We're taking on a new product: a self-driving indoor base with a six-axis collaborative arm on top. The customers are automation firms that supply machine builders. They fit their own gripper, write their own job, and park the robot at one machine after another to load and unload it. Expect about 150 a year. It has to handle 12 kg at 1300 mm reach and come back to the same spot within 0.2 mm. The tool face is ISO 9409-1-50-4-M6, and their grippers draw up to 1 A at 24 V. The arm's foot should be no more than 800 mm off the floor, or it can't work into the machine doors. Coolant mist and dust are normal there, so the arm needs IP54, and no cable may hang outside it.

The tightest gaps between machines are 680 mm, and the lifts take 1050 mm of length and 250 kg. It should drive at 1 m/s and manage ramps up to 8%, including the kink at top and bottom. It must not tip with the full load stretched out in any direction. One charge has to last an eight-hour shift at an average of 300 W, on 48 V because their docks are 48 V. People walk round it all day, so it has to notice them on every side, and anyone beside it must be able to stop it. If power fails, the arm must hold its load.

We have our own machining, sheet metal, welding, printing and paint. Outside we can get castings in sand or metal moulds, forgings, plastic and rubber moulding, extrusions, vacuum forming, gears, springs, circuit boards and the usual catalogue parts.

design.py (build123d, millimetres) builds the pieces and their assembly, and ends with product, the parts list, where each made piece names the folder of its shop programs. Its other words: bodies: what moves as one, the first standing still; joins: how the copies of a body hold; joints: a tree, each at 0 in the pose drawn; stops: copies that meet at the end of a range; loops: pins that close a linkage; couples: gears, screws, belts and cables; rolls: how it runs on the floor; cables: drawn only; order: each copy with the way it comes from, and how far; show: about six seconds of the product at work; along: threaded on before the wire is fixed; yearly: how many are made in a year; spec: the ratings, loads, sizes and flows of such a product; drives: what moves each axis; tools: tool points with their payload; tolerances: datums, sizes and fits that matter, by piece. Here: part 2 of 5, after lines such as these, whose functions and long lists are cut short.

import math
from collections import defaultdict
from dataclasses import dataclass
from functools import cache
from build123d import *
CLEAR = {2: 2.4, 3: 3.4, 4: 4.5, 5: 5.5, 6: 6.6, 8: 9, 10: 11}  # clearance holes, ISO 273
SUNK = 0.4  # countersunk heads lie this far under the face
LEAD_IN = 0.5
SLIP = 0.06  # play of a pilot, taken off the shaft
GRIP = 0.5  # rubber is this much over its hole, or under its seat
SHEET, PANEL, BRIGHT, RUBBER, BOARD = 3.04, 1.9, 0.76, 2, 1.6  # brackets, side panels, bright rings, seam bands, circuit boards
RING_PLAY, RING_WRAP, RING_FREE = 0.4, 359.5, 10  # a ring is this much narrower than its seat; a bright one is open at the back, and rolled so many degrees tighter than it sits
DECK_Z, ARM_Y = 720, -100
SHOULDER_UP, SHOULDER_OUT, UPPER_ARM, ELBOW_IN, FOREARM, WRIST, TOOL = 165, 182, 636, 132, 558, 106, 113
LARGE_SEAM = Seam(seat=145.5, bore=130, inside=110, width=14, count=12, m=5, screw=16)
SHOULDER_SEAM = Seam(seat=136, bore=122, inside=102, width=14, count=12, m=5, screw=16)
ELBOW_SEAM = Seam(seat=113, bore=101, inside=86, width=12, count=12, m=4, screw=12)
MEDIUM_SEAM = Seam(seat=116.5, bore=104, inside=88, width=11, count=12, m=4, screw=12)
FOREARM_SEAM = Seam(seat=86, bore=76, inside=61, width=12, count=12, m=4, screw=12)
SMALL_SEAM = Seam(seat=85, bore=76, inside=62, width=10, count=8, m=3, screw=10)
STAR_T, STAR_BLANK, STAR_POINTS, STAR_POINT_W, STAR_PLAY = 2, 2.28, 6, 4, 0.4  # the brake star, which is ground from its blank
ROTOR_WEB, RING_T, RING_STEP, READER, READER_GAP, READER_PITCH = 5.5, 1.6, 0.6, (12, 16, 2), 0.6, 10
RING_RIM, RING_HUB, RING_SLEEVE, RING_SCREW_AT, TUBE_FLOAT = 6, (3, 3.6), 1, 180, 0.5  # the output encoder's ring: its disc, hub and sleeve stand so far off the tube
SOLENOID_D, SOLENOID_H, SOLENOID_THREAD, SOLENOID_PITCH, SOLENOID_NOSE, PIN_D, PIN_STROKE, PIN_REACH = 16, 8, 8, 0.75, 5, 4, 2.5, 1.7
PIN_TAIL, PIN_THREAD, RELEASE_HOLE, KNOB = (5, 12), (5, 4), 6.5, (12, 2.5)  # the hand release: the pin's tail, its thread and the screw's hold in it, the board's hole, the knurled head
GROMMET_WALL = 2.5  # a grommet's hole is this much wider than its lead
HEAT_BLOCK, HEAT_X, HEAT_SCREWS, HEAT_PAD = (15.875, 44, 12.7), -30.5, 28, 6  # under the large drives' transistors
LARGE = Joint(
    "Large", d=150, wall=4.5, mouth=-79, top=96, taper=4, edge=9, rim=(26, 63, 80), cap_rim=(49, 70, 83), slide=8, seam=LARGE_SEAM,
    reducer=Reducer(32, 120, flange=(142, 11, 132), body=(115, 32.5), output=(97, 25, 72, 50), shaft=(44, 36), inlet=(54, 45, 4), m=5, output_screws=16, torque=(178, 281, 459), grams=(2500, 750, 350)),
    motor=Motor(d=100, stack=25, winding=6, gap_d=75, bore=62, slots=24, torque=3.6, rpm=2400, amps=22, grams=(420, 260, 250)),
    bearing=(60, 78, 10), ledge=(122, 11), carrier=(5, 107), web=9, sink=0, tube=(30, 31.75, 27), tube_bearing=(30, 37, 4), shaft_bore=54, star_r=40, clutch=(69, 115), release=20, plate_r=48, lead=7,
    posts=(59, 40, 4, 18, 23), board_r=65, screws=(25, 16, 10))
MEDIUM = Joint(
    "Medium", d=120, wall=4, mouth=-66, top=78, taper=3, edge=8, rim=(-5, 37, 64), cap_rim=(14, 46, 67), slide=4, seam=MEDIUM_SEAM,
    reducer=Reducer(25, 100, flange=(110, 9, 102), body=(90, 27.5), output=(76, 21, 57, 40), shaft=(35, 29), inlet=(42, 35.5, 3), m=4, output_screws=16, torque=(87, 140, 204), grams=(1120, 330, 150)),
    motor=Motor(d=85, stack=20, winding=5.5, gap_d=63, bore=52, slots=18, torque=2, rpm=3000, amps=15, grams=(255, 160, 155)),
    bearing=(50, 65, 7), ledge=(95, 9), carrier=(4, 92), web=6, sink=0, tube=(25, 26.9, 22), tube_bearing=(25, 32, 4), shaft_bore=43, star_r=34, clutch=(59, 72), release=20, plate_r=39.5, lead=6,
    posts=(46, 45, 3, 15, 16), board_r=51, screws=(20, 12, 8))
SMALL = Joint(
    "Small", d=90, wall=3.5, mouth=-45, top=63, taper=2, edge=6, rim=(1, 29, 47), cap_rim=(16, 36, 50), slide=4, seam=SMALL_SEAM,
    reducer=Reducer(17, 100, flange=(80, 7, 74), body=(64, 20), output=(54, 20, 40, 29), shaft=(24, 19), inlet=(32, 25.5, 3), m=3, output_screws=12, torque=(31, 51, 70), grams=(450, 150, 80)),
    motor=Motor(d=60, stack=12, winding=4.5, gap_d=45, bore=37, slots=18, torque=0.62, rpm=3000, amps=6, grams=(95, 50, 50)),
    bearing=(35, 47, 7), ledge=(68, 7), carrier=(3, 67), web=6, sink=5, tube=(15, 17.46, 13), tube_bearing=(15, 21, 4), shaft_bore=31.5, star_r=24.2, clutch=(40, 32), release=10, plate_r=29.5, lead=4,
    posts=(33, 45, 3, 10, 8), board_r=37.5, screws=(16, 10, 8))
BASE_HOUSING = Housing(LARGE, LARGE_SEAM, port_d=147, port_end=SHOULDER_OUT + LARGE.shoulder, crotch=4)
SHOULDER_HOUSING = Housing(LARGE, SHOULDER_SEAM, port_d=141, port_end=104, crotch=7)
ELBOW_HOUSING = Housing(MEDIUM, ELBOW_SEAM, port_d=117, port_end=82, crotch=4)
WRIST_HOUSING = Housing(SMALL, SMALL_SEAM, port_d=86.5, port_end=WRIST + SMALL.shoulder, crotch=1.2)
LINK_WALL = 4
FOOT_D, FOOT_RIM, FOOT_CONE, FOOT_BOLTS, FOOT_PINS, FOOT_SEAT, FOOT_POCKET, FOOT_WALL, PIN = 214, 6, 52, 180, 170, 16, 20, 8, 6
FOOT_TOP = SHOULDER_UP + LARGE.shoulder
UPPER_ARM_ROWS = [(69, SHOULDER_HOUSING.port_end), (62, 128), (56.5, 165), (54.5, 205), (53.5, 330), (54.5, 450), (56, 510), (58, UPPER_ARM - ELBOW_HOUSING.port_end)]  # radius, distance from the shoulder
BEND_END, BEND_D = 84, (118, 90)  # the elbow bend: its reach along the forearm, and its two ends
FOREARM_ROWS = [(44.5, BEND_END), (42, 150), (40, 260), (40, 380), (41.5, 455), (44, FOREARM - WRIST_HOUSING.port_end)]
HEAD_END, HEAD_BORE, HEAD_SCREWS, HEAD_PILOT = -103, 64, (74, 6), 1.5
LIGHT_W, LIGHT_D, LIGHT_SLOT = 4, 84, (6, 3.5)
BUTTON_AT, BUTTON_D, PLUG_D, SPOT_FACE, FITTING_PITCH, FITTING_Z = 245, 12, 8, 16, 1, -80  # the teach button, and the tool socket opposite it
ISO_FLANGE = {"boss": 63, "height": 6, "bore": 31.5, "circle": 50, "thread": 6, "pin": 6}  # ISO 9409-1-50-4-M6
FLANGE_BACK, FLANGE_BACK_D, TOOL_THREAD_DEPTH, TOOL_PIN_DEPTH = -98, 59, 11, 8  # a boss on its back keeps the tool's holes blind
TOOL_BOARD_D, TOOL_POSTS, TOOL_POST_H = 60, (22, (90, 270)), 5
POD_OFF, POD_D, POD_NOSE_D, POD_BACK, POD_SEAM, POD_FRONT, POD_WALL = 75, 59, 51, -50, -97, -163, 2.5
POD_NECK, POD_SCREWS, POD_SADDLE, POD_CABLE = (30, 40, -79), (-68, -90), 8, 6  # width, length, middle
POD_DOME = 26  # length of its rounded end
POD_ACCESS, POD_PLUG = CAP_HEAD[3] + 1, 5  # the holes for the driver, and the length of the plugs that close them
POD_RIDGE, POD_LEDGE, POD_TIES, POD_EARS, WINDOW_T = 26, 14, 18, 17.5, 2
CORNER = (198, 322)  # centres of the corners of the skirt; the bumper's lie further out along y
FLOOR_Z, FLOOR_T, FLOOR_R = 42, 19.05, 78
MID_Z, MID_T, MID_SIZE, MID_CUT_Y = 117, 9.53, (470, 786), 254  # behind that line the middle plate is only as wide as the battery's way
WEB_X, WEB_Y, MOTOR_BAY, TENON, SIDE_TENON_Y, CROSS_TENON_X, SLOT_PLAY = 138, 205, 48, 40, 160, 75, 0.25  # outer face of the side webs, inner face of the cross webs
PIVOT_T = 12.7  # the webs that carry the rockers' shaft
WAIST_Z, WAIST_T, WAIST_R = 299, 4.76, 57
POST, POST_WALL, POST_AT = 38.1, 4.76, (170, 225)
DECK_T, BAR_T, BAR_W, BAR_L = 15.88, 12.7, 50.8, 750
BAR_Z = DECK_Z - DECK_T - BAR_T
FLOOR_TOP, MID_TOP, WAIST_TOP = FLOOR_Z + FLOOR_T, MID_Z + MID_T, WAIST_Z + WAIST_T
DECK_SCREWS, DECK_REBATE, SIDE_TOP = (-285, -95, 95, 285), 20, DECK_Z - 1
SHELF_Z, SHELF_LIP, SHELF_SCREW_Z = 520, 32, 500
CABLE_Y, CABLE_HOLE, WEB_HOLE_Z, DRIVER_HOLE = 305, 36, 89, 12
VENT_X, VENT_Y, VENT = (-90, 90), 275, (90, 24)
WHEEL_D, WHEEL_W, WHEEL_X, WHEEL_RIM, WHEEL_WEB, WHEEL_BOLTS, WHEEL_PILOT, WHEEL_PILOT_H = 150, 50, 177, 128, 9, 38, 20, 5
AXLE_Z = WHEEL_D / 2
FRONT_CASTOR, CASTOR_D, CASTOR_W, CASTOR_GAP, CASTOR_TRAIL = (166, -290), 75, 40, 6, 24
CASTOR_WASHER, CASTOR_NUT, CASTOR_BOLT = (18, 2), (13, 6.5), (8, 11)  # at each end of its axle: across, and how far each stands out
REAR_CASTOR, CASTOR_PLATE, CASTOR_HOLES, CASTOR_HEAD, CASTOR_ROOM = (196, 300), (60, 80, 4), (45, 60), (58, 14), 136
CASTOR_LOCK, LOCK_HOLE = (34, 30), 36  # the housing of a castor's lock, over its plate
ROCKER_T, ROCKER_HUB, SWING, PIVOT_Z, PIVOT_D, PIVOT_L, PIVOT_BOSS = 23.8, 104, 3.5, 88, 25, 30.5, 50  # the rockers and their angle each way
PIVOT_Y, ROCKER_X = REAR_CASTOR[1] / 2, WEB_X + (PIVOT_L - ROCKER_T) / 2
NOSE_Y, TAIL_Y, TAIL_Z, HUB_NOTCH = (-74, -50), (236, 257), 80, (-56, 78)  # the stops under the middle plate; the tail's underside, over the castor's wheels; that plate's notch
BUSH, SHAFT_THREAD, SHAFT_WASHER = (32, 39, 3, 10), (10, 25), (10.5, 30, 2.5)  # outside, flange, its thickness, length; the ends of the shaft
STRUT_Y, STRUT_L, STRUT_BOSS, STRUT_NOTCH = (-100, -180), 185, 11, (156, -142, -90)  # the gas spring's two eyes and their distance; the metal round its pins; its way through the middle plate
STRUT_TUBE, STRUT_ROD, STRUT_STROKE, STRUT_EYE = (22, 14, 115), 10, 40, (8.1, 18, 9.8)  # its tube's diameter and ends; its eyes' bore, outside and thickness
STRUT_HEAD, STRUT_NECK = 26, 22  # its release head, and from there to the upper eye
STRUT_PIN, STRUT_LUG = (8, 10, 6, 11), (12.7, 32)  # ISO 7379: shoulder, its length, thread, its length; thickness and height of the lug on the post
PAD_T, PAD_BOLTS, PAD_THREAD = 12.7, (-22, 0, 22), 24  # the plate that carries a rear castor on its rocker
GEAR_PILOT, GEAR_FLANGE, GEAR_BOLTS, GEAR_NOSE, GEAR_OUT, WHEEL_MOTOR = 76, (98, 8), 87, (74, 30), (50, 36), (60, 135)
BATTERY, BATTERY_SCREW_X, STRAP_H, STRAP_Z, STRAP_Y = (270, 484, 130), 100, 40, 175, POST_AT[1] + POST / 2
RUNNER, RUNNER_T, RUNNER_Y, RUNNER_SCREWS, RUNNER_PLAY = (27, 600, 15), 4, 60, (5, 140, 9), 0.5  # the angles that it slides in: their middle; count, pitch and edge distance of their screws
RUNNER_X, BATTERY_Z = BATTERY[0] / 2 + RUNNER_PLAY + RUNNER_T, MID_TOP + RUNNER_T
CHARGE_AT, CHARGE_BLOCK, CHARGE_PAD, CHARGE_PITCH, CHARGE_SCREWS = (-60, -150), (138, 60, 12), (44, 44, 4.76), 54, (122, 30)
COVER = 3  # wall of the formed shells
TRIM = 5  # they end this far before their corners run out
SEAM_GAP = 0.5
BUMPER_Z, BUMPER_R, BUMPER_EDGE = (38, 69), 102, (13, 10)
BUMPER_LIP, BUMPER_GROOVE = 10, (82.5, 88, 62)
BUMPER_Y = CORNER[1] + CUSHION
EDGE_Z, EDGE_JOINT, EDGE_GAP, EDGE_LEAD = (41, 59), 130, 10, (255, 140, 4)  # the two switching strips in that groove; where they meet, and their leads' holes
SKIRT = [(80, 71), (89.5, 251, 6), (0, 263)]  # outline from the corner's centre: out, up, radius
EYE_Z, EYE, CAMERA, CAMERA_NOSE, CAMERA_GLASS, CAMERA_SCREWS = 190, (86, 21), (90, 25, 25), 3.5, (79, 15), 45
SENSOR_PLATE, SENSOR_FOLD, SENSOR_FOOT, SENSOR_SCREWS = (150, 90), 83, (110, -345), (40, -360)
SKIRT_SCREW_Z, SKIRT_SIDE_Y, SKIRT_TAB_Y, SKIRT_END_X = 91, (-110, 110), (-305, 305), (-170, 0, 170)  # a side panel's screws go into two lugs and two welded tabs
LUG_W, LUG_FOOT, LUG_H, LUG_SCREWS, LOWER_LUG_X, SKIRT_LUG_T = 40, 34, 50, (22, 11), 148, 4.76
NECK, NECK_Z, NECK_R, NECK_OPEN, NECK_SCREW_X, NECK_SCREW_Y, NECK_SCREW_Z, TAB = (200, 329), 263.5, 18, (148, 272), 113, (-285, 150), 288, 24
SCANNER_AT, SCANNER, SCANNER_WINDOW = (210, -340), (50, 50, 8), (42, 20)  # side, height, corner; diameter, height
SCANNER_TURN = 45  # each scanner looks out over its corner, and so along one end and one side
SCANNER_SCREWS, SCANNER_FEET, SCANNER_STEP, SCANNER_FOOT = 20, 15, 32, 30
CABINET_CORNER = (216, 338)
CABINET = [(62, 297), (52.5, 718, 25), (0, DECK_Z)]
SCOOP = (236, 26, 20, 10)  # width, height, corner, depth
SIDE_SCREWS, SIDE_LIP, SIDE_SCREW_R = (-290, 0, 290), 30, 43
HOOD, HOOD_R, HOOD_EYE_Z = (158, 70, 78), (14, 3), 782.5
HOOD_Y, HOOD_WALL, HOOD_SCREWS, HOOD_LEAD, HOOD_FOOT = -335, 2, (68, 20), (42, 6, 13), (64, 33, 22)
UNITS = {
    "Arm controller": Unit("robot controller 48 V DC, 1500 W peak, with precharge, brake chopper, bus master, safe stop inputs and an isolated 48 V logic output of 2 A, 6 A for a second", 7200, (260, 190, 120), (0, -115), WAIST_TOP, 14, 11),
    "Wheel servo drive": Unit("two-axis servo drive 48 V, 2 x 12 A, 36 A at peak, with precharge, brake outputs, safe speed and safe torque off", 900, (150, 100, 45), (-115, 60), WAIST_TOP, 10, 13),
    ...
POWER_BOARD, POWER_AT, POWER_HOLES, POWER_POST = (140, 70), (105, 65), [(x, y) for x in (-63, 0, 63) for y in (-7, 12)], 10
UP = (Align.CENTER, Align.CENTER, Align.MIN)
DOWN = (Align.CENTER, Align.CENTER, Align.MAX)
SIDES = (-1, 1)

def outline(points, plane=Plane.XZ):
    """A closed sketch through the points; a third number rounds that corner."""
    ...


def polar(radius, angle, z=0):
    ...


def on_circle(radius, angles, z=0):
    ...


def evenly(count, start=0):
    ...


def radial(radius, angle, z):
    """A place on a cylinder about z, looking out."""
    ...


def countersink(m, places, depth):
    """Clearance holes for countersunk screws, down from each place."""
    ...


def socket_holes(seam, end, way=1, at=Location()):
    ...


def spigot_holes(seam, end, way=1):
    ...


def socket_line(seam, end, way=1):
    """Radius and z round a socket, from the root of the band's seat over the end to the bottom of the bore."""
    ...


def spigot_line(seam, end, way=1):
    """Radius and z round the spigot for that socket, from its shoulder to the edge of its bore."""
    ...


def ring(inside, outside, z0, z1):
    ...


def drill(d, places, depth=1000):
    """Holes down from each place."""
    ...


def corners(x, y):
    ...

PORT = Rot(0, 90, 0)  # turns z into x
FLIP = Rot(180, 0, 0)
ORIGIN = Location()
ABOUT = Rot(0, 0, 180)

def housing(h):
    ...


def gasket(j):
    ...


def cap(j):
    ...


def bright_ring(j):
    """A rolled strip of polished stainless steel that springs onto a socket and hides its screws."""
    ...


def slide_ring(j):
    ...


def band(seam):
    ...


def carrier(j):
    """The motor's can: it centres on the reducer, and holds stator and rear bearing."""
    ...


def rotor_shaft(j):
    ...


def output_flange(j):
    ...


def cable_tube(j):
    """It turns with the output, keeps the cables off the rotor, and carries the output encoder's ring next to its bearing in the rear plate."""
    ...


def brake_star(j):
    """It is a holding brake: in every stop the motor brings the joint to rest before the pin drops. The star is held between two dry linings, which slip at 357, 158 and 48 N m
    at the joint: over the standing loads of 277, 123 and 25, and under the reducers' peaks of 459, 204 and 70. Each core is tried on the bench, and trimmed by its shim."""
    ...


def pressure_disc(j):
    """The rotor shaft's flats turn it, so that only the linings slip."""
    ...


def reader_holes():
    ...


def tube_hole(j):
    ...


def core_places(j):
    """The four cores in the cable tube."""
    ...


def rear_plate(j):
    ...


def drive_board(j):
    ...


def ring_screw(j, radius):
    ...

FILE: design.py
def output_ring(j):
    """Its sleeve stands on the bearing's inner ring, which sets the gap to the reader; a set screw holds it on the tube."""
    bore = j.tube[0] + 0.02
    with BuildPart() as part:
        revolve(outline(ring(bore, j.tube[0] + 2 * RING_SLEEVE, j.plate_top - j.ring_z, 0)), Axis.Z)
        revolve(outline(ring(bore, j.tube[0] + 2 * RING_RIM, 0, RING_T)), Axis.Z)
        revolve(outline(ring(bore, j.tube[0] + 2 * RING_HUB[0], 0, RING_T + RING_HUB[1])), Axis.Z)
        drill(2, [ring_screw(j, j.tube[0] / 2 + RING_HUB[0])], RING_HUB[0] + 1)
    return part.part


def make_heat_pad():
    with BuildPart() as part:
        Box(*HEAT_BLOCK[:2], HEAT_PAD, align=UP)
    return part.part


def grommet(lead):
    bore, neck = (lead - 0.5) / 2, (lead + GROMMET_WALL + GRIP) / 2
    with BuildPart() as part:
        revolve(outline([(bore, 1.2, 0.5), (neck + 1, 1.2), (neck + 1, 0), (neck, 0), (neck, -SHEET - 0.8), (bore, -SHEET - 0.8, 0.5)]), Axis.Z)
    return part.part


def gauge(j, power):
    return 4 if power and j is not SMALL else 3


def lead_grip(j):
    """A slit rubber plug that holds the four cores, so that they twist in the tube and not at their plugs."""
    neck = (tube_hole(j) + GRIP) / 2
    fed = SMALL if j is MEDIUM else j  # the elbow's tube carries the thinner cores of the wrists
    with BuildPart() as part:
        revolve(outline([(0, 1.2), (neck + 0.6, 1.2), (neck + 0.6, 0), (neck, 0), (neck, -SHEET), (0, -SHEET)]), Axis.Z)
        for x, y in core_places(j):
            drill(gauge(fed, power=x < 0), [Pos(x, y, 1.2)])
    return part.part


def make_encoder_reader():
    with BuildPart() as part:
        Box(*READER, align=(Align.MIN, Align.CENTER, Align.MIN))
        drill(CLEAR[2], reader_holes())
    return part.part


def make_brake_solenoid():
    """It pulls in on the full 48 V, with 1 N against a spring of 0.4, while the motor turns the star a little off the pin; the board then holds it by pulses, on 2 W."""
    with BuildPart() as part:
        Cylinder(SOLENOID_D / 2, SOLENOID_H, align=UP)
        chamfer(part.edges().group_by(Axis.Z)[-1], 0.8)
        Cylinder(SOLENOID_THREAD / 2, SOLENOID_NOSE, align=DOWN)  # it guides the pin close to the star
        drill(PIN_D + 0.1, [Pos(0, 0, 3)])
        drill(7.1, [Pos(0, 0, SOLENOID_H - 1)], 4 + PIN_STROKE)  # the armature's stroke
        drill(PIN_TAIL[0] + 0.1, [Pos(0, 0, SOLENOID_H)], 1)  # the tail's guide
    return part.part


def make_brake_pin():
    """Drawn back, as it is while the arm moves; its spring drops it between the star's points."""
    tip, (tail, end) = LARGE.star_z + STAR_T + 0.6 - LARGE.plate_top, PIN_TAIL
    with BuildPart() as part:
        revolve(outline([(0, tip), (PIN_D / 2 - 0.4, tip), (PIN_D / 2, tip + 0.4), (PIN_D / 2, SOLENOID_H - 5), (3.5, SOLENOID_H - 5), (3.5, SOLENOID_H - 1), (tail / 2, SOLENOID_H - 1), (tail / 2, end), (0, end)]), Axis.Z)
        drill(3, [Pos(0, 0, end)], PIN_THREAD[0])
    return part.part


def thumb_screw(length):
    """DIN 653, without its knurl. It is the hand release: with the cap off and the arm propped, a pull of 30 N draws the pin at the fully loaded shoulder, and needs no power."""
    with BuildPart() as part:
        revolve(outline([(0, KNOB[1]), (KNOB[0] / 2, KNOB[1], 0.4), (KNOB[0] / 2, 0, 0.4), *shank(3, 0, length)]), Axis.Z)
    return part.part


# ================================================================ links
def foot_section():
    seam, r = LARGE_SEAM, LARGE.r - 1
    return [(FOOT_D / 2, 0), (FOOT_D / 2, FOOT_RIM), (r, FOOT_CONE + FOOT_RIM), (r, FOOT_TOP - seam.width), *socket_line(seam, FOOT_TOP)[:-1], (seam.bore / 2, 0)]


def foot_pins():
    return on_circle(FOOT_PINS / 2, (0, 180))


def foot_room():
    """The cone is hollow, but for the bosses of bolts and pins."""
    with BuildPart() as room:
        revolve(outline([(0, 0), (FOOT_D / 2 - FOOT_WALL, 0), (FOOT_D / 2 - FOOT_WALL - 0.5, FOOT_RIM - 2), (LARGE_SEAM.bore / 2 - 3, FOOT_CONE + FOOT_RIM + 2), (0, FOOT_CONE + FOOT_RIM + 2)]), Axis.Z)
        with BuildSketch():
            for circle, count, start, width in ((FOOT_BOLTS, 4, 45, FOOT_POCKET + 10), (FOOT_PINS, 2, 0, PIN + 8)):
                with PolarLocations(circle / 2 + 10, count, start):
                    SlotCenterToCenter(20, width)
        extrude(amount=FOOT_CONE, taper=-2, mode=Mode.SUBTRACT)
    return room.part


def make_foot():
    with BuildPart() as part:
        revolve(outline(foot_section()), Axis.Z)
        add(foot_room(), mode=Mode.SUBTRACT)
        with BuildSketch(Plane.XY.offset(FOOT_SEAT)):  # pockets for the four bolts
            with PolarLocations(FOOT_BOLTS / 2 + FOOT_POCKET / 2, 4, 45):
                SlotCenterToCenter(FOOT_POCKET, FOOT_POCKET)
        extrude(amount=FOOT_TOP, mode=Mode.SUBTRACT)
        drill(CLEAR[10], on_circle(FOOT_BOLTS / 2, evenly(4, 45), FOOT_SEAT))
        drill(PIN + 0.1, [at * FLIP for at in foot_pins()], 12)
        socket_holes(LARGE_SEAM, FOOT_TOP)
    return part.part


def link_room(rows, first, last):
    """Section of the cored room in an arm tube; it narrows to the spigots' bores."""
    z0, z1 = rows[0][1], rows[-1][1]
    inner = [(r - LINK_WALL * (1.06 if z < z0 + 70 else 1), z) for r, z in rows]
    curve = Edge.make_spline([(r, z) for r, z in inner])
    ends = [(seam.inside / 2, z) for seam, z in ((first, z0 + 2), (last, z1 - 2))]
    points = [curve @ t for t in (0.04 + 0.92 * k / 16 for k in range(17))]
    with BuildSketch(Plane.XZ) as sketch:
        with BuildLine():
            Spline(*points)
            Polyline(points[-1], ends[1], (ends[1][0], z1 + 40), (0, z1 + 40), (0, z0 - 40), (ends[0][0], z0 - 40), ends[0], points[0])
        make_face()
    return sketch.sketch


def link_skin(rows):
    with BuildSketch(Plane.XZ) as sketch:
        with BuildLine():
            Spline(*rows)
            Polyline(rows[-1], (0, rows[-1][1]), (0, rows[0][1]), rows[0])
        make_face()
    return sketch.sketch


def link_tube(rows, first, last):
    """A waisted tube along z, with a spigot at each end."""
    with BuildPart() as part:
        revolve(link_skin(rows), Axis.Z)
        for seam, end, way in ((first, rows[0][1], 1), (last, rows[-1][1], -1)):
            line = spigot_line(seam, end, way)
            revolve(outline([(0, end), *line, (0, line[-1][1])]), Axis.Z)
        revolve(link_room(rows, first, last), Axis.Z, mode=Mode.SUBTRACT)
        spigot_holes(first, rows[0][1], 1)
        spigot_holes(last, rows[-1][1], -1)
    return part.part


def make_upper_arm():
    return link_tube(UPPER_ARM_ROWS, SHOULDER_SEAM, ELBOW_SEAM)


def make_forearm():
    return link_tube(FOREARM_ROWS, FOREARM_SEAM, SMALL_SEAM)


BEND_TOP = ELBOW_IN + MEDIUM.shoulder


@cache
def bend_body(wall=0):
    """The elbow bend between its two sockets: z points to the elbow joint, x along the forearm."""
    x, z = BEND_END - FOREARM_SEAM.width, BEND_TOP - MEDIUM_SEAM.width
    sections = []
    for angle in range(0, 91, 15):
        c, s = polar(1, angle).X, polar(1, angle).Y
        outer, inner = (Vector(x - (x + side * BEND_D[0] / 2) * c, 0, z - (z + side * BEND_D[1] / 2) * s) for side in (1, -1))
        across = (inner - outer).normalized()
        inset = wall * (1.6 if angle in (0, 90) else 1.1)  # the wall swells toward the sockets
        sections.append(Wire.make_circle((inner - outer).length / 2 - inset, Plane((outer + inner) / 2, x_dir=across, z_dir=across.cross(Vector(0, 1, 0)))))
    return Solid.make_loft(sections)


def bend_sockets():
    return (MEDIUM_SEAM, BEND_TOP, Location()), (FOREARM_SEAM, BEND_END, PORT)


def make_elbow_bend():
    with BuildPart() as part:
        add(bend_body())
        add(bend_body(LINK_WALL), mode=Mode.SUBTRACT)
        for seam, end, at in bend_sockets():
            line, axis = socket_line(seam, end), Axis.Z.located(at)
            revolve(at * outline([*line[:-1], (line[-1][0], line[0][1])]), axis)
            revolve(at * outline([(0, end), (line[-1][0], end), line[-1], (0, line[-1][1])]), axis, mode=Mode.SUBTRACT)
            socket_holes(seam, end, at=at)
    return part.part


# ================================================================ tool head and wrist camera, in the last joint's frame
def tool_head_section():
    line, r = socket_line(SMALL_SEAM, SMALL.shoulder), SMALL.r
    return [(r, line[0][1]), *line, (HEAD_BORE / 2, line[-1][1]), (HEAD_BORE / 2, HEAD_END + LEAD_IN), (HEAD_BORE / 2 + LEAD_IN, HEAD_END), (LIGHT_D / 2, HEAD_END), (LIGHT_D / 2, HEAD_END + LIGHT_W), (r, HEAD_END + LIGHT_W)]


def head_screws():
    return on_circle(HEAD_SCREWS[0] / 2, evenly(HEAD_SCREWS[1], 180 / HEAD_SCREWS[1]), HEAD_END)


def fittings():
    """Thread and seat of the teach button and of the tool socket."""
    return [(d, radial(SMALL.r - 1.5, angle, FITTING_Z)) for d, angle in ((BUTTON_D, BUTTON_AT), (PLUG_D, BUTTON_AT + 180))]


def make_tool_head():
    wall = SMALL.r - HEAD_BORE / 2 + 1
    with BuildPart() as part:
        revolve(outline(tool_head_section()), Axis.Z)
        socket_holes(SMALL_SEAM, SMALL.shoulder)
        drill(3, [at * FLIP for at in head_screws()], 8)
        with BuildSketch(Plane.XY.offset(HEAD_END)):  # ways for the light
            with PolarLocations(HEAD_SCREWS[0] / 2, HEAD_SCREWS[1]):
                Rectangle(2 * wall, LIGHT_SLOT[0])
        extrude(amount=LIGHT_SLOT[1], mode=Mode.SUBTRACT)
        for d, seat in fittings():
            drill(d, [seat], wall)
            drill(SPOT_FACE, [seat * FLIP])
        drill(3, [radial(SMALL.r, 180, z) for z in POD_SCREWS], wall)
        drill(POD_CABLE + 0.5, [radial(SMALL.r, 180, POD_NECK[2])], wall)
    return part.part


def make_light_ring():
    with BuildPart() as part:
        revolve(outline(ring(LIGHT_D + 0.3, SMALL.d, 0, LIGHT_W - RING_PLAY)), Axis.Z)
    return part.part


def tool_flange_section():
    boss, bore, plate, pilot, back = ISO_FLANGE["boss"] / 2, ISO_FLANGE["bore"] / 2, ISO_FLANGE["height"] - TOOL, (HEAD_BORE - SLIP) / 2, HEAD_END + HEAD_PILOT
    return [(0, plate), (bore, plate), (bore, LEAD_IN - TOOL), (bore + LEAD_IN, -TOOL), (boss - LEAD_IN, -TOOL), (boss, LEAD_IN - TOOL), (boss, plate), (SMALL.r - 2, plate), (SMALL.r, plate + 2),
            (SMALL.r, HEAD_END), (pilot, HEAD_END), (pilot, back - LEAD_IN), (pilot - LEAD_IN, back), (FLANGE_BACK_D / 2, back), (FLANGE_BACK_D / 2, FLANGE_BACK - LEAD_IN), (FLANGE_BACK_D / 2 - LEAD_IN, FLANGE_BACK), (0, FLANGE_BACK)]


def make_tool_flange():
    plate = ISO_FLANGE["height"] - TOOL
    with BuildPart() as part:
        revolve(outline(tool_flange_section()), Axis.Z)
        drill(ISO_FLANGE["thread"], [at * FLIP for at in on_circle(ISO_FLANGE["circle"] / 2, evenly(4, 45), -TOOL)], TOOL_THREAD_DEPTH)
        drill(ISO_FLANGE["pin"] + 0.01, [at * FLIP for at in on_circle(ISO_FLANGE["circle"] / 2, [0], -TOOL)], TOOL_PIN_DEPTH)  # the middle of H7
        drill(3, on_circle(*TOOL_POSTS, FLANGE_BACK), 8)
        countersink(3, [at * Pos(0, 0, plate - HEAD_END) * FLIP for at in head_screws()], HEAD_END - plate)
    return part.part


def make_tool_board():
    with BuildPart() as part:
        Cylinder(TOOL_BOARD_D / 2, BOARD, align=UP)
        drill(3.3, on_circle(*TOOL_POSTS, BOARD))
    return part.part


POD = Pos(-POD_OFF, 0, 0)


def pod_dome(inset):
    r, straight = POD_D / 2 - inset, POD_BACK - POD_DOME
    with BuildSketch(Plane.XZ) as sketch:
        with BuildLine():
            Polyline((0, POD_BACK - inset), (0, POD_SEAM), (r, POD_SEAM), (r, straight))
            EllipticalCenterArc((0, straight), r, POD_BACK - inset - straight, start_angle=0, arc_size=90)
        make_face()
    return sketch.sketch


def make_pod_back():
    """The camera's dome, on its own axis, with a neck that saddles the tool head."""
    floor = POD_OFF - SMALL.r - POD_SADDLE
    with BuildPart() as room:
        revolve(pod_dome(POD_WALL), Axis.Z)
        with Locations((floor, 0, POD_NECK[2])):
            Box(POD_D, POD_D, POD_D, align=(Align.MIN, Align.CENTER, Align.CENTER), mode=Mode.SUBTRACT)
        with BuildSketch(Plane.XY.offset(POD_SEAM)):  # bosses for the nose's screws
            with Locations((0, POD_TIES + 6), (0, -POD_TIES - 6)):
                SlotCenterToCenter(12, 7, rotation=90)
        extrude(amount=12, mode=Mode.SUBTRACT)
    with BuildPart() as part:
        revolve(pod_dome(0), Axis.Z)
        with BuildSketch(Plane.YZ.offset(POD_D / 4)):
            with Locations((0, POD_NECK[2] + 1)):
                RectangleRounded(POD_NECK[0], POD_NECK[1] - 3, 8)
        extrude(amount=POD_D / 2)
        add(room.part, mode=Mode.SUBTRACT)
        drill(SMALL.d, [Pos(POD_OFF, 0, 0)])  # the saddle
        drill(CLEAR[3], [Pos(floor, 0, z) * PORT * FLIP for z in POD_SCREWS])
        drill(POD_CABLE + 0.5, [Pos(floor, 0, POD_NECK[2]) * PORT * FLIP])
        drill(POD_ACCESS, [Pos(floor, 0, z) * PORT for z in POD_SCREWS])  # for the screws and their driver
        drill(2.2, [Pos(0, side * POD_TIES, POD_SEAM) * FLIP for side in SIDES], 10)
    with BuildPart() as keys:  # the line round the key on each side
        with BuildSketch(Plane.XZ):
            with Locations((0, POD_SEAM + 22)):
                SlotOverall(40, 20, rotation=90)
                SlotOverall(38.4, 18.4, rotation=90, mode=Mode.SUBTRACT)
        extrude(amount=POD_D, both=True)
        revolve(pod_dome(0.5), Axis.Z, mode=Mode.SUBTRACT)
    with BuildPart() as whole:
        add(part.part)
        add(keys.part, mode=Mode.SUBTRACT)
    return whole.part


def pod_plugs():
    """In the mouths of the driver's two holes, just under the dome's face."""
    rises = [max(0, z - POD_BACK + POD_DOME) / POD_DOME for z in POD_SCREWS]
    return [POD * radial(POD_D / 2 * math.sqrt(1 - rise**2) - SUNK, 180, z) for rise, z in zip(rises, POD_SCREWS)]


def make_pod_plug():
    """It keeps dust and splashes out of the pod, and so out of the arm."""
    with BuildPart() as part:
        Cylinder((POD_ACCESS + GRIP) / 2, POD_PLUG, align=DOWN)
        chamfer(part.edges().group_by(Axis.Z)[0], LEAD_IN)
    return part.part


def pod_face(inset):
    """The nose's section at its front: round, with a scoop each side of a ridge."""
    with BuildSketch() as sketch:
        Circle(POD_NOSE_D / 2 - inset)
        add(pod_scoops(inset), mode=Mode.SUBTRACT)
    return sketch.sketch


def pod_scoops(inset):
    with BuildSketch() as sketch:
        with Locations(*[(POD_LEDGE + 15 - inset, side * (POD_RIDGE / 2 + 15 - inset)) for side in SIDES]):
            RectangleRounded(30, 30, 3 + inset)
    return sketch.sketch


def make_pod_nose():
    def body(inset, z0):
        with BuildPart() as cone:
            revolve(outline([(0, z0), (POD_D / 2 - inset, z0), (POD_NOSE_D / 2 - inset, POD_FRONT), (0, POD_FRONT)]), Axis.Z)
            extrude(Pos(0, 0, POD_FRONT) * pod_scoops(inset), POD_SEAM - POD_FRONT - (8 if not inset else 0), mode=Mode.SUBTRACT)
        return cone.part

    with BuildPart() as part:
        add(body(0, POD_SEAM))
        add(body(POD_WALL, POD_SEAM - 3), mode=Mode.SUBTRACT)
        extrude(Pos(0, 0, POD_FRONT) * pod_face(1.2), WINDOW_T, mode=Mode.SUBTRACT)
        drill(3.2, [Pos(0, side * POD_TIES, POD_SEAM) for side in SIDES], 3)
        drill(CLEAR[3], [Pos(side * POD_EARS / 2, 0, POD_SEAM) for side in SIDES], 3)
        drill(9, [Pos(0, 0, POD_SEAM)], 3)
    return part.part


def make_pod_window():
    with BuildPart() as part:
        extrude(pod_face(1.4), WINDOW_T)
        drill(16.2, [Pos(0, 0, WINDOW_T)])
    return part.part


def make_wrist_camera():
    """A 5 megapixel block camera with its lens, which ends flush in the window; it hangs from z = 0."""
    length = POD_SEAM - 3 - POD_FRONT
    with BuildPart() as part:
        Box(24, 24, 30, align=DOWN)
        chamfer(part.edges().filter_by(Axis.Z), 2.5)
        revolve(outline([(0, -30), (10, -30), (10, WINDOW_T + 1 - length), (8, WINDOW_T + 1 - length), (8, -length), (6, -length), (3.5, 2 - length), (0, 1.2 - length)]), Axis.Z)
        drill(3, [Pos(side * POD_EARS / 2, 0, 0) for side in SIDES], 6)
    return part.part


def fitting(d, height):
    """A panel part that screws into the tool head."""
    with BuildPart() as part:
        Cylinder(d / 2 + 1.5, height, align=UP)
        chamfer(part.edges().group_by(Axis.Z)[-1], 0.5)
        Cylinder(d / 2, 14, align=DOWN)
        revolve(outline(ring(d - 3, d - 2, height - 1, height)), Axis.Z, mode=Mode.SUBTRACT)
    return part.part


# ================================================================ the joints' pieces in their three sizes
def make_base_housing():
    return housing(BASE_HOUSING)


def make_shoulder_housing():
    return housing(SHOULDER_HOUSING)


def make_elbow_housing():
    return housing(ELBOW_HOUSING)


def make_wrist_housing():
    return housing(WRIST_HOUSING)


def make_large_cap():
    return cap(LARGE)


def make_large_cap_gasket():
    return gasket(LARGE)


def make_large_bright_ring():
    return bright_ring(LARGE)


def make_large_slide_ring():
    return slide_ring(LARGE)


def make_large_motor_carrier():
    return carrier(LARGE)


def make_large_rotor_shaft():
    return rotor_shaft(LARGE)


def make_large_output_flange():
    return output_flange(LARGE)


def make_large_cable_tube():
    return cable_tube(LARGE)


def make_large_brake_star():
    return brake_star(LARGE)


def make_large_pressure_disc():
    return pressure_disc(LARGE)


def make_large_rear_plate():
    return rear_plate(LARGE)


def make_large_drive_board():
    return drive_board(LARGE)


def make_medium_cap():
    return cap(MEDIUM)


def make_medium_cap_gasket():
    return gasket(MEDIUM)


def make_medium_bright_ring():
    return bright_ring(MEDIUM)


def make_medium_slide_ring():
    return slide_ring(MEDIUM)


def make_medium_motor_carrier():
    return carrier(MEDIUM)


def make_medium_rotor_shaft():
    return rotor_shaft(MEDIUM)


def make_medium_output_flange():
    return output_flange(MEDIUM)


def make_medium_cable_tube():
    return cable_tube(MEDIUM)


def make_medium_brake_star():
    return brake_star(MEDIUM)


def make_medium_pressure_disc():
    return pressure_disc(MEDIUM)


def make_medium_rear_plate():
    return rear_plate(MEDIUM)


def make_medium_drive_board():
    return drive_board(MEDIUM)


def make_small_cap():
    return cap(SMALL)


def make_small_cap_gasket():
    return gasket(SMALL)


def make_small_bright_ring():
    return bright_ring(SMALL)


def make_small_slide_ring():
    return slide_ring(SMALL)


def make_small_motor_carrier():
    return carrier(SMALL)


def make_small_rotor_shaft():
    return rotor_shaft(SMALL)


def make_small_output_flange():
    return output_flange(SMALL)


def make_small_cable_tube():
    return cable_tube(SMALL)


def make_small_brake_star():
    return brake_star(SMALL)


def make_small_pressure_disc():
    return pressure_disc(SMALL)


def make_small_rear_plate():
    return rear_plate(SMALL)


def make_small_drive_board():
    return drive_board(SMALL)


def make_shoulder_band():
    return band(SHOULDER_SEAM)


def make_elbow_band():
    return band(ELBOW_SEAM)


def make_forearm_band():
    return band(FOREARM_SEAM)


def make_wrist_band():
    return band(SMALL_SEAM)


# ================================================================ chassis: cut plates, welded
def holes(d, points):
    with Locations(*points):
        Circle(d / 2, mode=Mode.SUBTRACT)


def opening(points):
    add(outline(points, Plane.XY), mode=Mode.SUBTRACT)


def both_sides(points):
    """An outline from its right half."""
    return [*points, *[(-x, *rest) for x, *rest in reversed(points)]]


def lean(profile):
    """How far a cover's side leans out, in degrees."""
    return math.degrees(math.atan2(profile[1][0] - profile[0][0], profile[1][1] - profile[0][1]))


def out_at(profile, z, inset=0):
    """From the corner's centre to a cover's side, at the height z."""
    angle = math.radians(lean(profile))
    return profile[0][0] + (z - profile[0][1]) * math.tan(angle) - inset / math.cos(angle)


def lug_places(profile, corner, z, inset, along, turn):
    """Lugs against the inside of the cover that looks along the angle turn; their x points out."""
    reach = corner[turn % 180 != 0] + out_at(profile, z, inset)
    return [Rot(0, 0, turn) * Pos(reach, y, z) for y in along]

def skirt_lugs():
    """They stay on the floor plate: two for each side panel, clear of the wheel's way out, then three for the rear shell."""
    return [*(at for turn in (0, 180) for at in lug_places(SKIRT, CORNER, FLOOR_TOP, PANEL, SKIRT_SIDE_Y, turn)), *lug_places(SKIRT, CORNER, FLOOR_TOP, COVER, SKIRT_END_X, 90)]


def front_lugs():
    """They are bonded into the front shell, and stand on the middle plate, so that they pass over the bumper."""
    return lug_places(SKIRT, CORNER, MID_TOP, COVER, SKIRT_END_X[::2], 270)


def lower_lugs(turn):
    return lug_places(CABINET, CABINET_CORNER, WAIST_TOP, COVER, (-LOWER_LUG_X, LOWER_LUG_X), turn)


def upper_lugs(turn):
    return [at * FLIP for at in lug_places(CABINET, CABINET_CORNER, BAR_Z, COVER, (-POST_AT[0], POST_AT[0]), turn)]


def lug_screws(lugs, z=0):
    return [at * Pos(-LUG_SCREWS[0], side * LUG_SCREWS[1], z) for at in lugs for side in SIDES]


def plan(places):
    return [(at.position.X, at.position.Y) for at in places]


def charge_screws():
    return [(CHARGE_AT[0] + side * CHARGE_SCREWS[0] / 2, CHARGE_AT[1]) for side in SIDES]


def castors(at):
    return [(side * at[0], at[1]) for side in SIDES]


def edge_leads():
    return [(side * EDGE_LEAD[0], -side * EDGE_LEAD[1]) for side in (1, -1)]


def make_floor_plate():
    """With the side panel off and the rocker locked up, a drive wheel slides outward off its gear, and lifts out."""
    inner, outer, wheel, rocker, tail = WEB_X - 1, ROCKER_X + ROCKER_T + GEAR_OUT[1] + WHEEL_PILOT_H + WHEEL_W + 3, WHEEL_D / 2 + 7, WEB_X + PIVOT_L + 2, REAR_CASTOR[1] + CASTOR_PLATE[1] / 2 + 5
    nose = STRUT_Y[0] - STRUT_BOSS - 5
    with BuildPart() as part:
        with BuildSketch() as sketch:
            RectangleRounded(2 * (CORNER[0] + FLOOR_R), 2 * (CORNER[1] + FLOOR_R), FLOOR_R)
            opening(both_sides([(inner, -MOTOR_BAY), (inner, nose, 4), (rocker, nose, 4), (rocker, -wheel, 10), (outer, -wheel, 10), (outer, wheel, 10), (rocker, wheel, 10), (rocker, tail), (inner, tail, 4), (inner, MOTOR_BAY)]))  # the rockers go in from below
            holes(CASTOR_ROOM, castors(FRONT_CASTOR) + castors(REAR_CASTOR))
            fillet([at for at in sketch.vertices() if math.isclose(math.dist((abs(at.X), at.Y), REAR_CASTOR), CASTOR_ROOM / 2) and abs(at.Y - REAR_CASTOR[1]) > 1], 3)
            with Locations(CHARGE_AT):
                RectangleRounded(CHARGE_PITCH + 24, CHARGE_SCREWS[1] + 22, 8, mode=Mode.SUBTRACT)
            holes(5, charge_screws())
            holes(CLEAR[5], plan(lug_screws(skirt_lugs())))
            holes(DRIVER_HOLE, plan(lug_screws(front_lugs())))
            holes(EDGE_LEAD[2] + GROMMET_WALL, edge_leads())
        extrude(amount=FLOOR_T)
    return part.part


WEB_H = MID_Z - FLOOR_TOP


def tenons(places):
    """They stand in the middle plate's slots, a little short of its top, and are plug-welded there."""
    with Locations(*[(x, WEB_H) for x in places]):
        Rectangle(TENON, MID_T - 2, align=(Align.CENTER, Align.MIN))


def side_web(pivot):
    with BuildPart() as part:
        with BuildSketch():
            with Locations((MOTOR_BAY, 0)):
                Rectangle(WEB_Y - MOTOR_BAY, WEB_H, align=(Align.MIN, Align.MIN))
            tenons([SIDE_TENON_Y])
            if pivot:
                holes(PIVOT_D, [(PIVOT_Y, PIVOT_Z - FLOOR_TOP)])
        extrude(amount=PIVOT_T if pivot else MID_T)
    return part.part


def make_front_web():
    return side_web(pivot=False)


def make_pivot_web():
    return side_web(pivot=True)


def make_cross_web():
    with BuildPart() as part:
        with BuildSketch():
            Rectangle(2 * (POST_AT[0] + POST), WEB_H, align=(Align.CENTER, Align.MIN))
            tenons([side * CROSS_TENON_X for side in SIDES])
            holes(CABLE_HOLE, [(0, WEB_HOLE_Z - FLOOR_TOP)])
        extrude(amount=MID_T)
    return part.part


def make_rear_web():
    """It ends at the pivot webs, so that the rockers pass it."""
    with BuildPart() as part:
        with BuildSketch():
            Rectangle(2 * WEB_X, WEB_H, align=(Align.CENTER, Align.MIN))
            tenons([side * CROSS_TENON_X for side in SIDES])
        extrude(amount=MID_T)
    return part.part


def castor_screws(places):
    return [(x + u, y + v) for x, y in places for u, v in corners(CASTOR_HOLES[0] / 2, CASTOR_HOLES[1] / 2)]


def sensor_screws():
    return [(side * SENSOR_SCREWS[0], SENSOR_SCREWS[1]) for side in SIDES]


def runner_places():
    return [Pos(side * RUNNER_X, RUNNER_Y, MID_TOP) * Rot(0, 0, 90 + side * 90) for side in SIDES]


def runner_screws(runner):
    count, pitch, edge = RUNNER_SCREWS
    return [runner * Pos(RUNNER[0] - edge, pitch * (k - (count - 1) / 2), RUNNER_T) for k in range(count)]


def make_middle_plate():
    x, y, (strut, before, behind), (nose, hub), way = MID_SIZE[0] / 2, MID_SIZE[1] / 2, STRUT_NOTCH, HUB_NOTCH, BATTERY[0] / 2
    with BuildPart() as part:
        with BuildSketch():
            add(outline(both_sides([(x, -y, 30), (x, before, 5), (strut, before, 5), (strut, behind, 5), (WHEEL_X - 4, behind, 5), (WHEEL_X - 4, nose, 5), (WEB_X, nose, 3), (WEB_X, hub, 3), (x, hub, 5),
                                    (x, MID_CUT_Y, 10), (way, MID_CUT_Y, 5), (way, REAR_CASTOR[1] + CASTOR_PLATE[1], 20)]), Plane.XY))
            for end, web in zip(SIDES, (MID_T, PIVOT_T)):
                with Locations(*[(side * (WEB_X - web / 2), end * SIDE_TENON_Y) for side in SIDES]):
                    Rectangle(web + 2 * SLOT_PLAY, TENON + 2 * SLOT_PLAY, mode=Mode.SUBTRACT)
            with Locations(*corners(CROSS_TENON_X, WEB_Y + MID_T / 2)):
                Rectangle(TENON + 2 * SLOT_PLAY, MID_T + 2 * SLOT_PLAY, mode=Mode.SUBTRACT)
            holes(CABLE_HOLE, [(0, -CABLE_Y)])  # all cables rise at the front: the battery slides out at the back
            holes(8, castor_screws(castors(FRONT_CASTOR)))
            holes(LOCK_HOLE, castors(FRONT_CASTOR))
            holes(CLEAR[5], plan(lug_screws(front_lugs())))
            holes(5, sensor_screws())
            holes(4, [hole for runner in runner_places() for hole in plan(runner_screws(runner))])
        extrude(amount=MID_T)
    return part.part


def post(length, hole):
    with BuildPart() as part:
        with BuildSketch():
            RectangleRounded(POST, POST, 1.5 * POST_WALL)
            RectangleRounded(POST - 2 * POST_WALL, POST - 2 * POST_WALL, 0.5 * POST_WALL, mode=Mode.SUBTRACT)
        extrude(amount=length)
        drill(5, [hole])  # through both walls, so that one post serves all corners
    return part.part


def make_lower_post():
    return post(WAIST_Z - MID_TOP, radial(POST / 2, 90, STRAP_Z - MID_TOP))


def make_strut_lug():
    """About the gas spring's upper pin; it is welded to the back of a front post."""
    foot, high = POST / 2 - POST_AT[1] - STRUT_Y[1], STRUT_LUG[1] / 2
    with BuildPart() as part:
        with BuildSketch():
            add(outline([(foot, -high), (high, -high, high - 1), (high, high, high - 1), (foot, high)], Plane.XY))
            holes(STRUT_PIN[2], [(0, 0)])
        extrude(amount=STRUT_LUG[0])
    return part.part


def make_upper_post():
    return post(BAR_Z - WAIST_TOP, radial(POST / 2, 0, SHELF_SCREW_Z - WAIST_TOP))


def unit_screws(z):
    return [(unit.at[0] + x, unit.at[1] + y) for unit in UNITS.values() if unit.z == z for x, y in unit.holes]


def power_posts():
    return [(POWER_AT[0] + x, POWER_AT[1] + y) for x, y in POWER_HOLES]


def scanner_places():
    """The scanners hang head down at two opposite corners; y points inward, to their blind quarters and their brackets' feet."""
    return [turn * Pos(*SCANNER_AT, NECK_Z) * Rot(0, 0, SCANNER_TURN) for turn in (Location(), ABOUT)]


def scanner_feet(at):
    return [at * Pos(side * SCANNER_FEET, SCANNER_STEP + SCANNER_FOOT - 12, WAIST_TOP + SHEET - NECK_Z) for side in SIDES]


def make_waist_plate():
    x, y = CABINET_CORNER[0] + WAIST_R, CABINET_CORNER[1] + WAIST_R
    with BuildPart() as part:
        with BuildSketch():
            RectangleRounded(2 * x, 2 * y, WAIST_R)
            with Locations((0, -y)):
                RectangleRounded(SCOOP[0] + 10, 2 * SCOOP[3], 4, mode=Mode.SUBTRACT)
            with Locations(*plan(scanner_places())):
                RectangleRounded(SCANNER[0] + 3, SCANNER[0] + 3, SCANNER[2], rotation=SCANNER_TURN, mode=Mode.SUBTRACT)
            with Locations(*[(u, side * VENT_Y) for u in VENT_X for side in SIDES]):  # the fans draw their air through these
                SlotOverall(*VENT, mode=Mode.SUBTRACT)
            holes(CABLE_HOLE, [(0, side * CABLE_Y) for side in SIDES])
            holes(5, plan(lug_screws(lower_lugs(90) + lower_lugs(270))))
            holes(4, unit_screws(WAIST_TOP) + [foot for at in scanner_places() for foot in plan(scanner_feet(at))])
            holes(4, [(side * (CABINET_CORNER[0] + SIDE_SCREW_R), v) for side in SIDES for v in SIDE_SCREWS])
            holes(3, power_posts())
        extrude(amount=WAIST_T)
    return part.part


def neck_screws():
    """The screws of the front waist cover, on its outer face, looking out."""
    return [Pos(side * NECK_SCREW_X, -NECK[1], NECK_SCREW_Z) * Rot(90, 0, 0) for side in SIDES] + [Pos(-NECK[0], y, NECK_SCREW_Z) * Rot(0, 0, -90) * Rot(90, 0, 0) for y in NECK_SCREW_Y]


def make_waist_tab():
    with BuildPart() as part:
        with BuildSketch():
            with Locations((0, WAIST_Z - NECK_SCREW_Z)):
                Rectangle(TAB, TAB, align=(Align.CENTER, Align.MAX))
            holes(5, [(0, 0)])
        extrude(amount=WAIST_T)
    return part.part


def make_top_bar():
    with BuildPart() as part:
        Box(BAR_W, BAR_L, BAR_T, align=UP)
        drill(8, [Pos(0, y, BAR_T) for y in DECK_SCREWS])
        drill(5, [Pos(x - POST_AT[0], y, BAR_T) for x, y in plan(lug_screws(upper_lugs(90) + upper_lugs(270))) if x > 0])
    return part.part


DECK_SIZE = (2 * CABINET_CORNER[0], 2 * (CABINET_CORNER[1] + TRIM - SEAM_GAP))


def deck_screws():
    return [Pos(side * POST_AT[0], y, 0) for side in SIDES for y in DECK_SCREWS]


def rebate_screws(side):
    return [Pos(side * (CABINET_CORNER[0] - DECK_REBATE / 2), y, 0) for y in SIDE_SCREWS]


def hood_screws():
    return [Pos(side * HOOD_SCREWS[0], HOOD_SCREWS[1], 0) for side in SIDES]


def hood_feet():
    return [Pos(side * HOOD_FOOT[2], CAMERA[2] - HOOD[1] / 2 + HOOD_FOOT[1] - 10, 0) for side in SIDES]


def make_deck():
    """Its top face is z = 0."""
    foot, hood = Pos(0, ARM_Y, 0), Pos(0, HOOD_Y, 0)
    with BuildPart() as part:
        Box(*DECK_SIZE, DECK_T, align=DOWN)
        with Locations(*[(side * CABINET_CORNER[0], 0, 0) for side in SIDES]):  # rebates for the side panels
            Box(2 * DECK_REBATE + 1, DECK_SIZE[1], DECK_Z - SIDE_TOP + PANEL, align=DOWN, mode=Mode.SUBTRACT)
        countersink(8, deck_screws(), DECK_T)
        drill(10, [foot * at for at in on_circle(FOOT_BOLTS / 2, evenly(4, 45))])
        drill(PIN - 0.02, [foot * at for at in foot_pins()])
        drill(CABLE_HOLE, [foot])
        drill(4, rebate_screws(-1) + rebate_screws(1) + [hood * at for at in hood_feet()])
        drill(CLEAR[4], [hood * at for at in hood_screws()])
        drill(HOOD_LEAD[2], [hood * Pos(*HOOD_LEAD[:2], 0)])
    return part.part


# ================================================================ running gear
def stop_point(y):
    """The point of a rocker, about the wheel's axle, that meets the middle plate at y."""
    point = Vector(y - PIVOT_Y, MID_Z - PIVOT_Z).rotate(Axis.Z, math.copysign(SWING, PIVOT_Y - y))
    return PIVOT_Y + point.X, PIVOT_Z - AXLE_Z + point.Y


def rocker_outline():
    """About the wheel's axle: the nose with the gas spring's pin and the stop, the hub, the pivot's belly, and the tail with its stop and the seat of the castor's pad."""
    hub, belly, under, seat = ROCKER_HUB / 2, PIVOT_Z - PIVOT_BOSS / 2 - AXLE_Z, TAIL_Z - AXLE_Z, MID_Z - AXLE_Z
    nose, end, tip, pin = stop_point(NOSE_Y[0]), REAR_CASTOR[1] + CASTOR_PLATE[1] / 2, STRUT_Y[0] - STRUT_BOSS, PIVOT_Z - AXLE_Z
    return [(tip, pin + STRUT_BOSS, 10), (tip, pin - STRUT_BOSS, 10), (nose[0] + 4, pin - STRUT_BOSS, 20), (-30, -hub, 20), (30, -hub, 40), (PIVOT_Y - 50, belly, 40), (PIVOT_Y + 30, belly, 40), (REAR_CASTOR[1] - CASTOR_ROOM / 2, under, 20), (end, under, 5), (end, seat, 2),
            (TAIL_Y[1] + 11, seat, 5), (*stop_point(TAIL_Y[1]), 8), stop_point(TAIL_Y[0]), (HUB_NOTCH[1] - 4, 35, 20), (30, hub, 40), (-30, hub, 20), (*stop_point(NOSE_Y[1]), 8), nose, (nose[0] - 12, pin + STRUT_BOSS, 20)]


def gear_screws(z):
    return on_circle(GEAR_BOLTS / 2, evenly(8, 22.5), z)


def make_rocker():
    with BuildPart() as part:
        extrude(outline(rocker_outline(), Plane.XY), ROCKER_T, dir=(0, 0, 1))
        drill(GEAR_PILOT, [Pos(0, 0, ROCKER_T)])
        drill(BUSH[0], [Pos(PIVOT_Y, PIVOT_Z - AXLE_Z, ROCKER_T)])
        chamfer([edge for edge in part.edges().filter_by(GeomType.CIRCLE) if edge.is_closed], LEAD_IN)
        drill(5, gear_screws(ROCKER_T))
        drill(STRUT_PIN[2], [Pos(STRUT_Y[0], PIVOT_Z - AXLE_Z, ROCKER_T)])
        drill(8, [Pos(REAR_CASTOR[1] + y, MID_Z - AXLE_Z, ROCKER_T / 2) * Rot(-90, 0, 0) for y in PAD_BOLTS], PAD_THREAD)
    return part.part


def pad_bolts():
    return [(ROCKER_X + ROCKER_T / 2 - REAR_CASTOR[0], y) for y in PAD_BOLTS]


def make_castor_pad():
    """About the castor's axis."""
    inner, outer = ROCKER_X - REAR_CASTOR[0], CASTOR_PLATE[0] / 2 + 5
    with BuildPart() as part:
        with BuildSketch():
            with Locations(((inner + outer) / 2, 0)):
                RectangleRounded(outer - inner, CASTOR_PLATE[1], 5)
            holes(LOCK_HOLE, [(0, 0)])
            holes(8, castor_screws([(0, 0)]))
            holes(CLEAR[8], pad_bolts())
        extrude(amount=PAD_T)
    return part.part


def shaft_ends():
    return [turn * Pos(0, 0, WEB_X + PIVOT_L) for turn in (ORIGIN, FLIP)]


def make_pivot_shaft():
    with BuildPart() as part:
        Cylinder((PIVOT_D - 0.04) / 2, 2 * (WEB_X + PIVOT_L))
        chamfer(part.edges().filter_by(GeomType.CIRCLE), 1)
        drill(SHAFT_THREAD[0], shaft_ends(), SHAFT_THREAD[1])
    return part.part


def make_pivot_bush():
    outside, flange, lip, length = BUSH
    with BuildPart() as part:
        revolve(outline(ring(PIVOT_D, flange, 0, lip)), Axis.Z)
        revolve(outline(ring(PIVOT_D, outside, -length, 0)), Axis.Z)
    return part.part


def strut_eye(z, neck):
    """An eye about x, with a neck that runs so far along z."""
    bore, outside, thickness = STRUT_EYE
    with BuildSketch(Plane.YZ) as eye:
        with Locations((0, z + neck / 2)):
            Rectangle(outside - 6, abs(neck))
        with Locations((0, z)):
            Circle(outside / 2)
            Circle(bore / 2, mode=Mode.SUBTRACT)
    extrude(eye.sketch, thickness / 2, both=True)


def make_strut_tube():
    """The lower eye is at the origin."""
    d, foot, top = STRUT_TUBE
    with BuildPart() as part:
        revolve(outline([(0, foot), (d / 2, foot, 2), (d / 2, top, 2), (0, top)]), Axis.Z)
        strut_eye(0, foot)
        drill(STRUT_ROD + 0.1, [Pos(0, 0, top)], STRUT_STROKE + 20)
    return part.part


def make_strut_rod():
    """At the middle of its stroke; the solenoid in its head opens the valve."""
    inner, under, over = STRUT_TUBE[2] - STRUT_STROKE + 2, STRUT_TUBE[2] + STRUT_STROKE / 2, STRUT_L - STRUT_NECK
    with BuildPart() as part:
        revolve(outline([(0, inner), (STRUT_ROD / 2, inner), (STRUT_ROD / 2, under), (STRUT_HEAD / 2, under), (STRUT_HEAD / 2, over, 2), (0, over)]), Axis.Z)
        strut_eye(STRUT_L, -STRUT_NECK)
    return part.part


def make_shoulder_screw():
    """z = 0 is its shoulder's seat."""
    d, length, m, stud = STRUT_PIN
    with BuildPart() as part:
        revolve(outline([(0, length + 5.5), (6.5, length + 5.5, 0.5), (6.5, length), (d / 2, length), (d / 2, 0), *shank(m, 0, stud)]), Axis.Z)
        hex_socket(4, length + 5.5, 3.3)
    return part.part


def make_gear_motor_case():
    """z = 0 is the flange's seat on the rocker."""
    side, length = WHEEL_MOTOR
    with BuildPart() as part:
        revolve(outline([(0, -ROCKER_T), (GEAR_PILOT / 2 - 1, -ROCKER_T), ((GEAR_PILOT - SLIP) / 2, 1 - ROCKER_T), ((GEAR_PILOT - SLIP) / 2, 0), (GEAR_FLANGE[0] / 2, 0), (GEAR_FLANGE[0] / 2, GEAR_FLANGE[1]),
                         (GEAR_NOSE[0] / 2, GEAR_FLANGE[1]), (GEAR_NOSE[0] / 2, GEAR_NOSE[1]), (0, GEAR_NOSE[1])]), Axis.Z)
        with BuildSketch(Plane.XY.offset(-ROCKER_T)):
            RectangleRounded(side, side, 16)
        extrude(amount=-length)
        drill(GEAR_OUT[0] + 0.8, [Pos(0, 0, GEAR_NOSE[1])], 8.4)
        drill(CLEAR[5], gear_screws(GEAR_FLANGE[1]), GEAR_FLANGE[1])
    return part.part


def wheel_screws(z):
    return on_circle(WHEEL_BOLTS / 2, evenly(6), z)


def make_gear_motor_output():
    end = GEAR_OUT[1] + WHEEL_PILOT_H
    with BuildPart() as part:
        revolve(outline([(0, GEAR_NOSE[1] - 8), (GEAR_OUT[0] / 2, GEAR_NOSE[1] - 8), (GEAR_OUT[0] / 2, GEAR_OUT[1]), ((WHEEL_PILOT - SLIP) / 2, GEAR_OUT[1]),
                         ((WHEEL_PILOT - SLIP) / 2, end - 1), (WHEEL_PILOT / 2 - 1, end), (0, end)]), Axis.Z)
        drill(6, wheel_screws(GEAR_OUT[1]), 12)
    return part.part


WHEEL_IN = WHEEL_X - ROCKER_X - ROCKER_T


def make_wheel_hub():
    with BuildPart() as part:
        revolve(outline(ring(WHEEL_RIM - 10, WHEEL_RIM, WHEEL_IN, WHEEL_IN + WHEEL_W)), Axis.Z)
        revolve(outline(ring(WHEEL_PILOT, WHEEL_RIM, GEAR_OUT[1], GEAR_OUT[1] + WHEEL_WEB)), Axis.Z)
        drill(CLEAR[6], wheel_screws(GEAR_OUT[1] + WHEEL_WEB))
    return part.part


def make_wheel_tyre():
    with BuildPart() as part:
        revolve(outline(ring(WHEEL_RIM, WHEEL_D, WHEEL_IN, WHEEL_IN + WHEEL_W)), Axis.Z)
        fillet(part.edges().filter_by(GeomType.CIRCLE).group_by(SortBy.RADIUS)[-1], 2)
    return part.part


CASTOR_AXLE = Pos(0, CASTOR_TRAIL, CASTOR_D / 2 - MID_Z) * PORT


def make_castor_plate():
    with BuildPart() as part:
        with BuildSketch():
            RectangleRounded(*CASTOR_PLATE[:2], 6)
            holes(CLEAR[8], castor_screws([(0, 0)]))
        extrude(amount=-CASTOR_PLATE[2])
        Cylinder(CASTOR_HEAD[0] / 2, CASTOR_HEAD[1], align=DOWN)
        Cylinder(CASTOR_LOCK[0] / 2, CASTOR_LOCK[1], align=UP)
        chamfer(part.edges().group_by(Axis.Z)[-1], 1)
        drill(30.2, [Pos(0, 0, -3)])
    return part.part


def make_castor_fork():
    top, axle = -CASTOR_HEAD[1] - 0.1, CASTOR_D / 2 - MID_Z
    with BuildPart() as part:
        revolve(outline([(0, -3.1), (15, -3.1), (15, top), (CASTOR_HEAD[0] / 2, top), (CASTOR_HEAD[0] / 2, top - 8), (CASTOR_W / 2, top - 18), (0, top - 18)]), Axis.Z)
        extrude(outline([(-16, top - 10), (CASTOR_TRAIL - 12, axle - 16, 10), (CASTOR_TRAIL + 18, axle - 16, 10), (CASTOR_TRAIL + 18, axle + 12), (20, top - 10)], Plane.YZ), CASTOR_GAP / 2 - 0.3, both=True)
        drill(12.1, [CASTOR_AXLE * Pos(0, 0, CASTOR_GAP)], 2 * CASTOR_GAP)
    return part.part


def make_castor_wheels():
    r, inner, outer = CASTOR_D / 2, CASTOR_GAP / 2, CASTOR_W / 2
    half = [(6, inner), (r, inner, 2), (r, outer, 4), (r - 9, outer), (r - 11, outer - 3), (CASTOR_WASHER[0] / 2, outer - 3), (CASTOR_WASHER[0] / 2, outer + CASTOR_WASHER[1]), (0, outer + CASTOR_WASHER[1])]
    with BuildPart() as part:
        revolve(outline([*half, *[(x, -z, *rest) for x, z, *rest in reversed(half)]]), Axis.Z)
        with BuildSketch(*[Plane(Rot(turn, 0, 0) * Pos(0, 0, outer + CASTOR_WASHER[1])) for turn in (0, 180)]):
            RegularPolygon(CASTOR_NUT[0] / 2, 6, major_radius=False)
        extrude(amount=CASTOR_NUT[1])
        with BuildSketch(*[Plane(Rot(turn, 0, 0) * Pos(0, 0, outer)) for turn in (0, 180)]):
            Circle(CASTOR_BOLT[0] / 2)
        extrude(amount=CASTOR_BOLT[1])
    return part.part


# ================================================================ bumper
def bumper_section():
    (z0, z1), (near, far, top) = BUMPER_Z, BUMPER_GROOVE
    groove = [(near, z0), (near + 0.5, top, 2), (far - 0.5, top, 2), (far, z0)]  # it is hollow from below
    return [(FLOOR_R - BUMPER_LIP, z0), *groove, (BUMPER_R, z0, BUMPER_EDGE[0]), (BUMPER_R, z1, BUMPER_EDGE[1]), (FLOOR_R, z1), (FLOOR_R, FLOOR_Z), (FLOOR_R - BUMPER_LIP, FLOOR_Z)]


def make_bumper_corner():
    with BuildPart() as part:
        revolve(outline(bumper_section()), Axis.Z, 90)
    return part.part


def bumper_bar(length):
    with BuildPart() as part:
        extrude(outline(bumper_section()), length / 2, both=True)
    return part.part


def make_bumper_end():
    return bumper_bar(2 * CORNER[0])


def make_bumper_side():
    return bumper_bar(2 * BUMPER_Y)
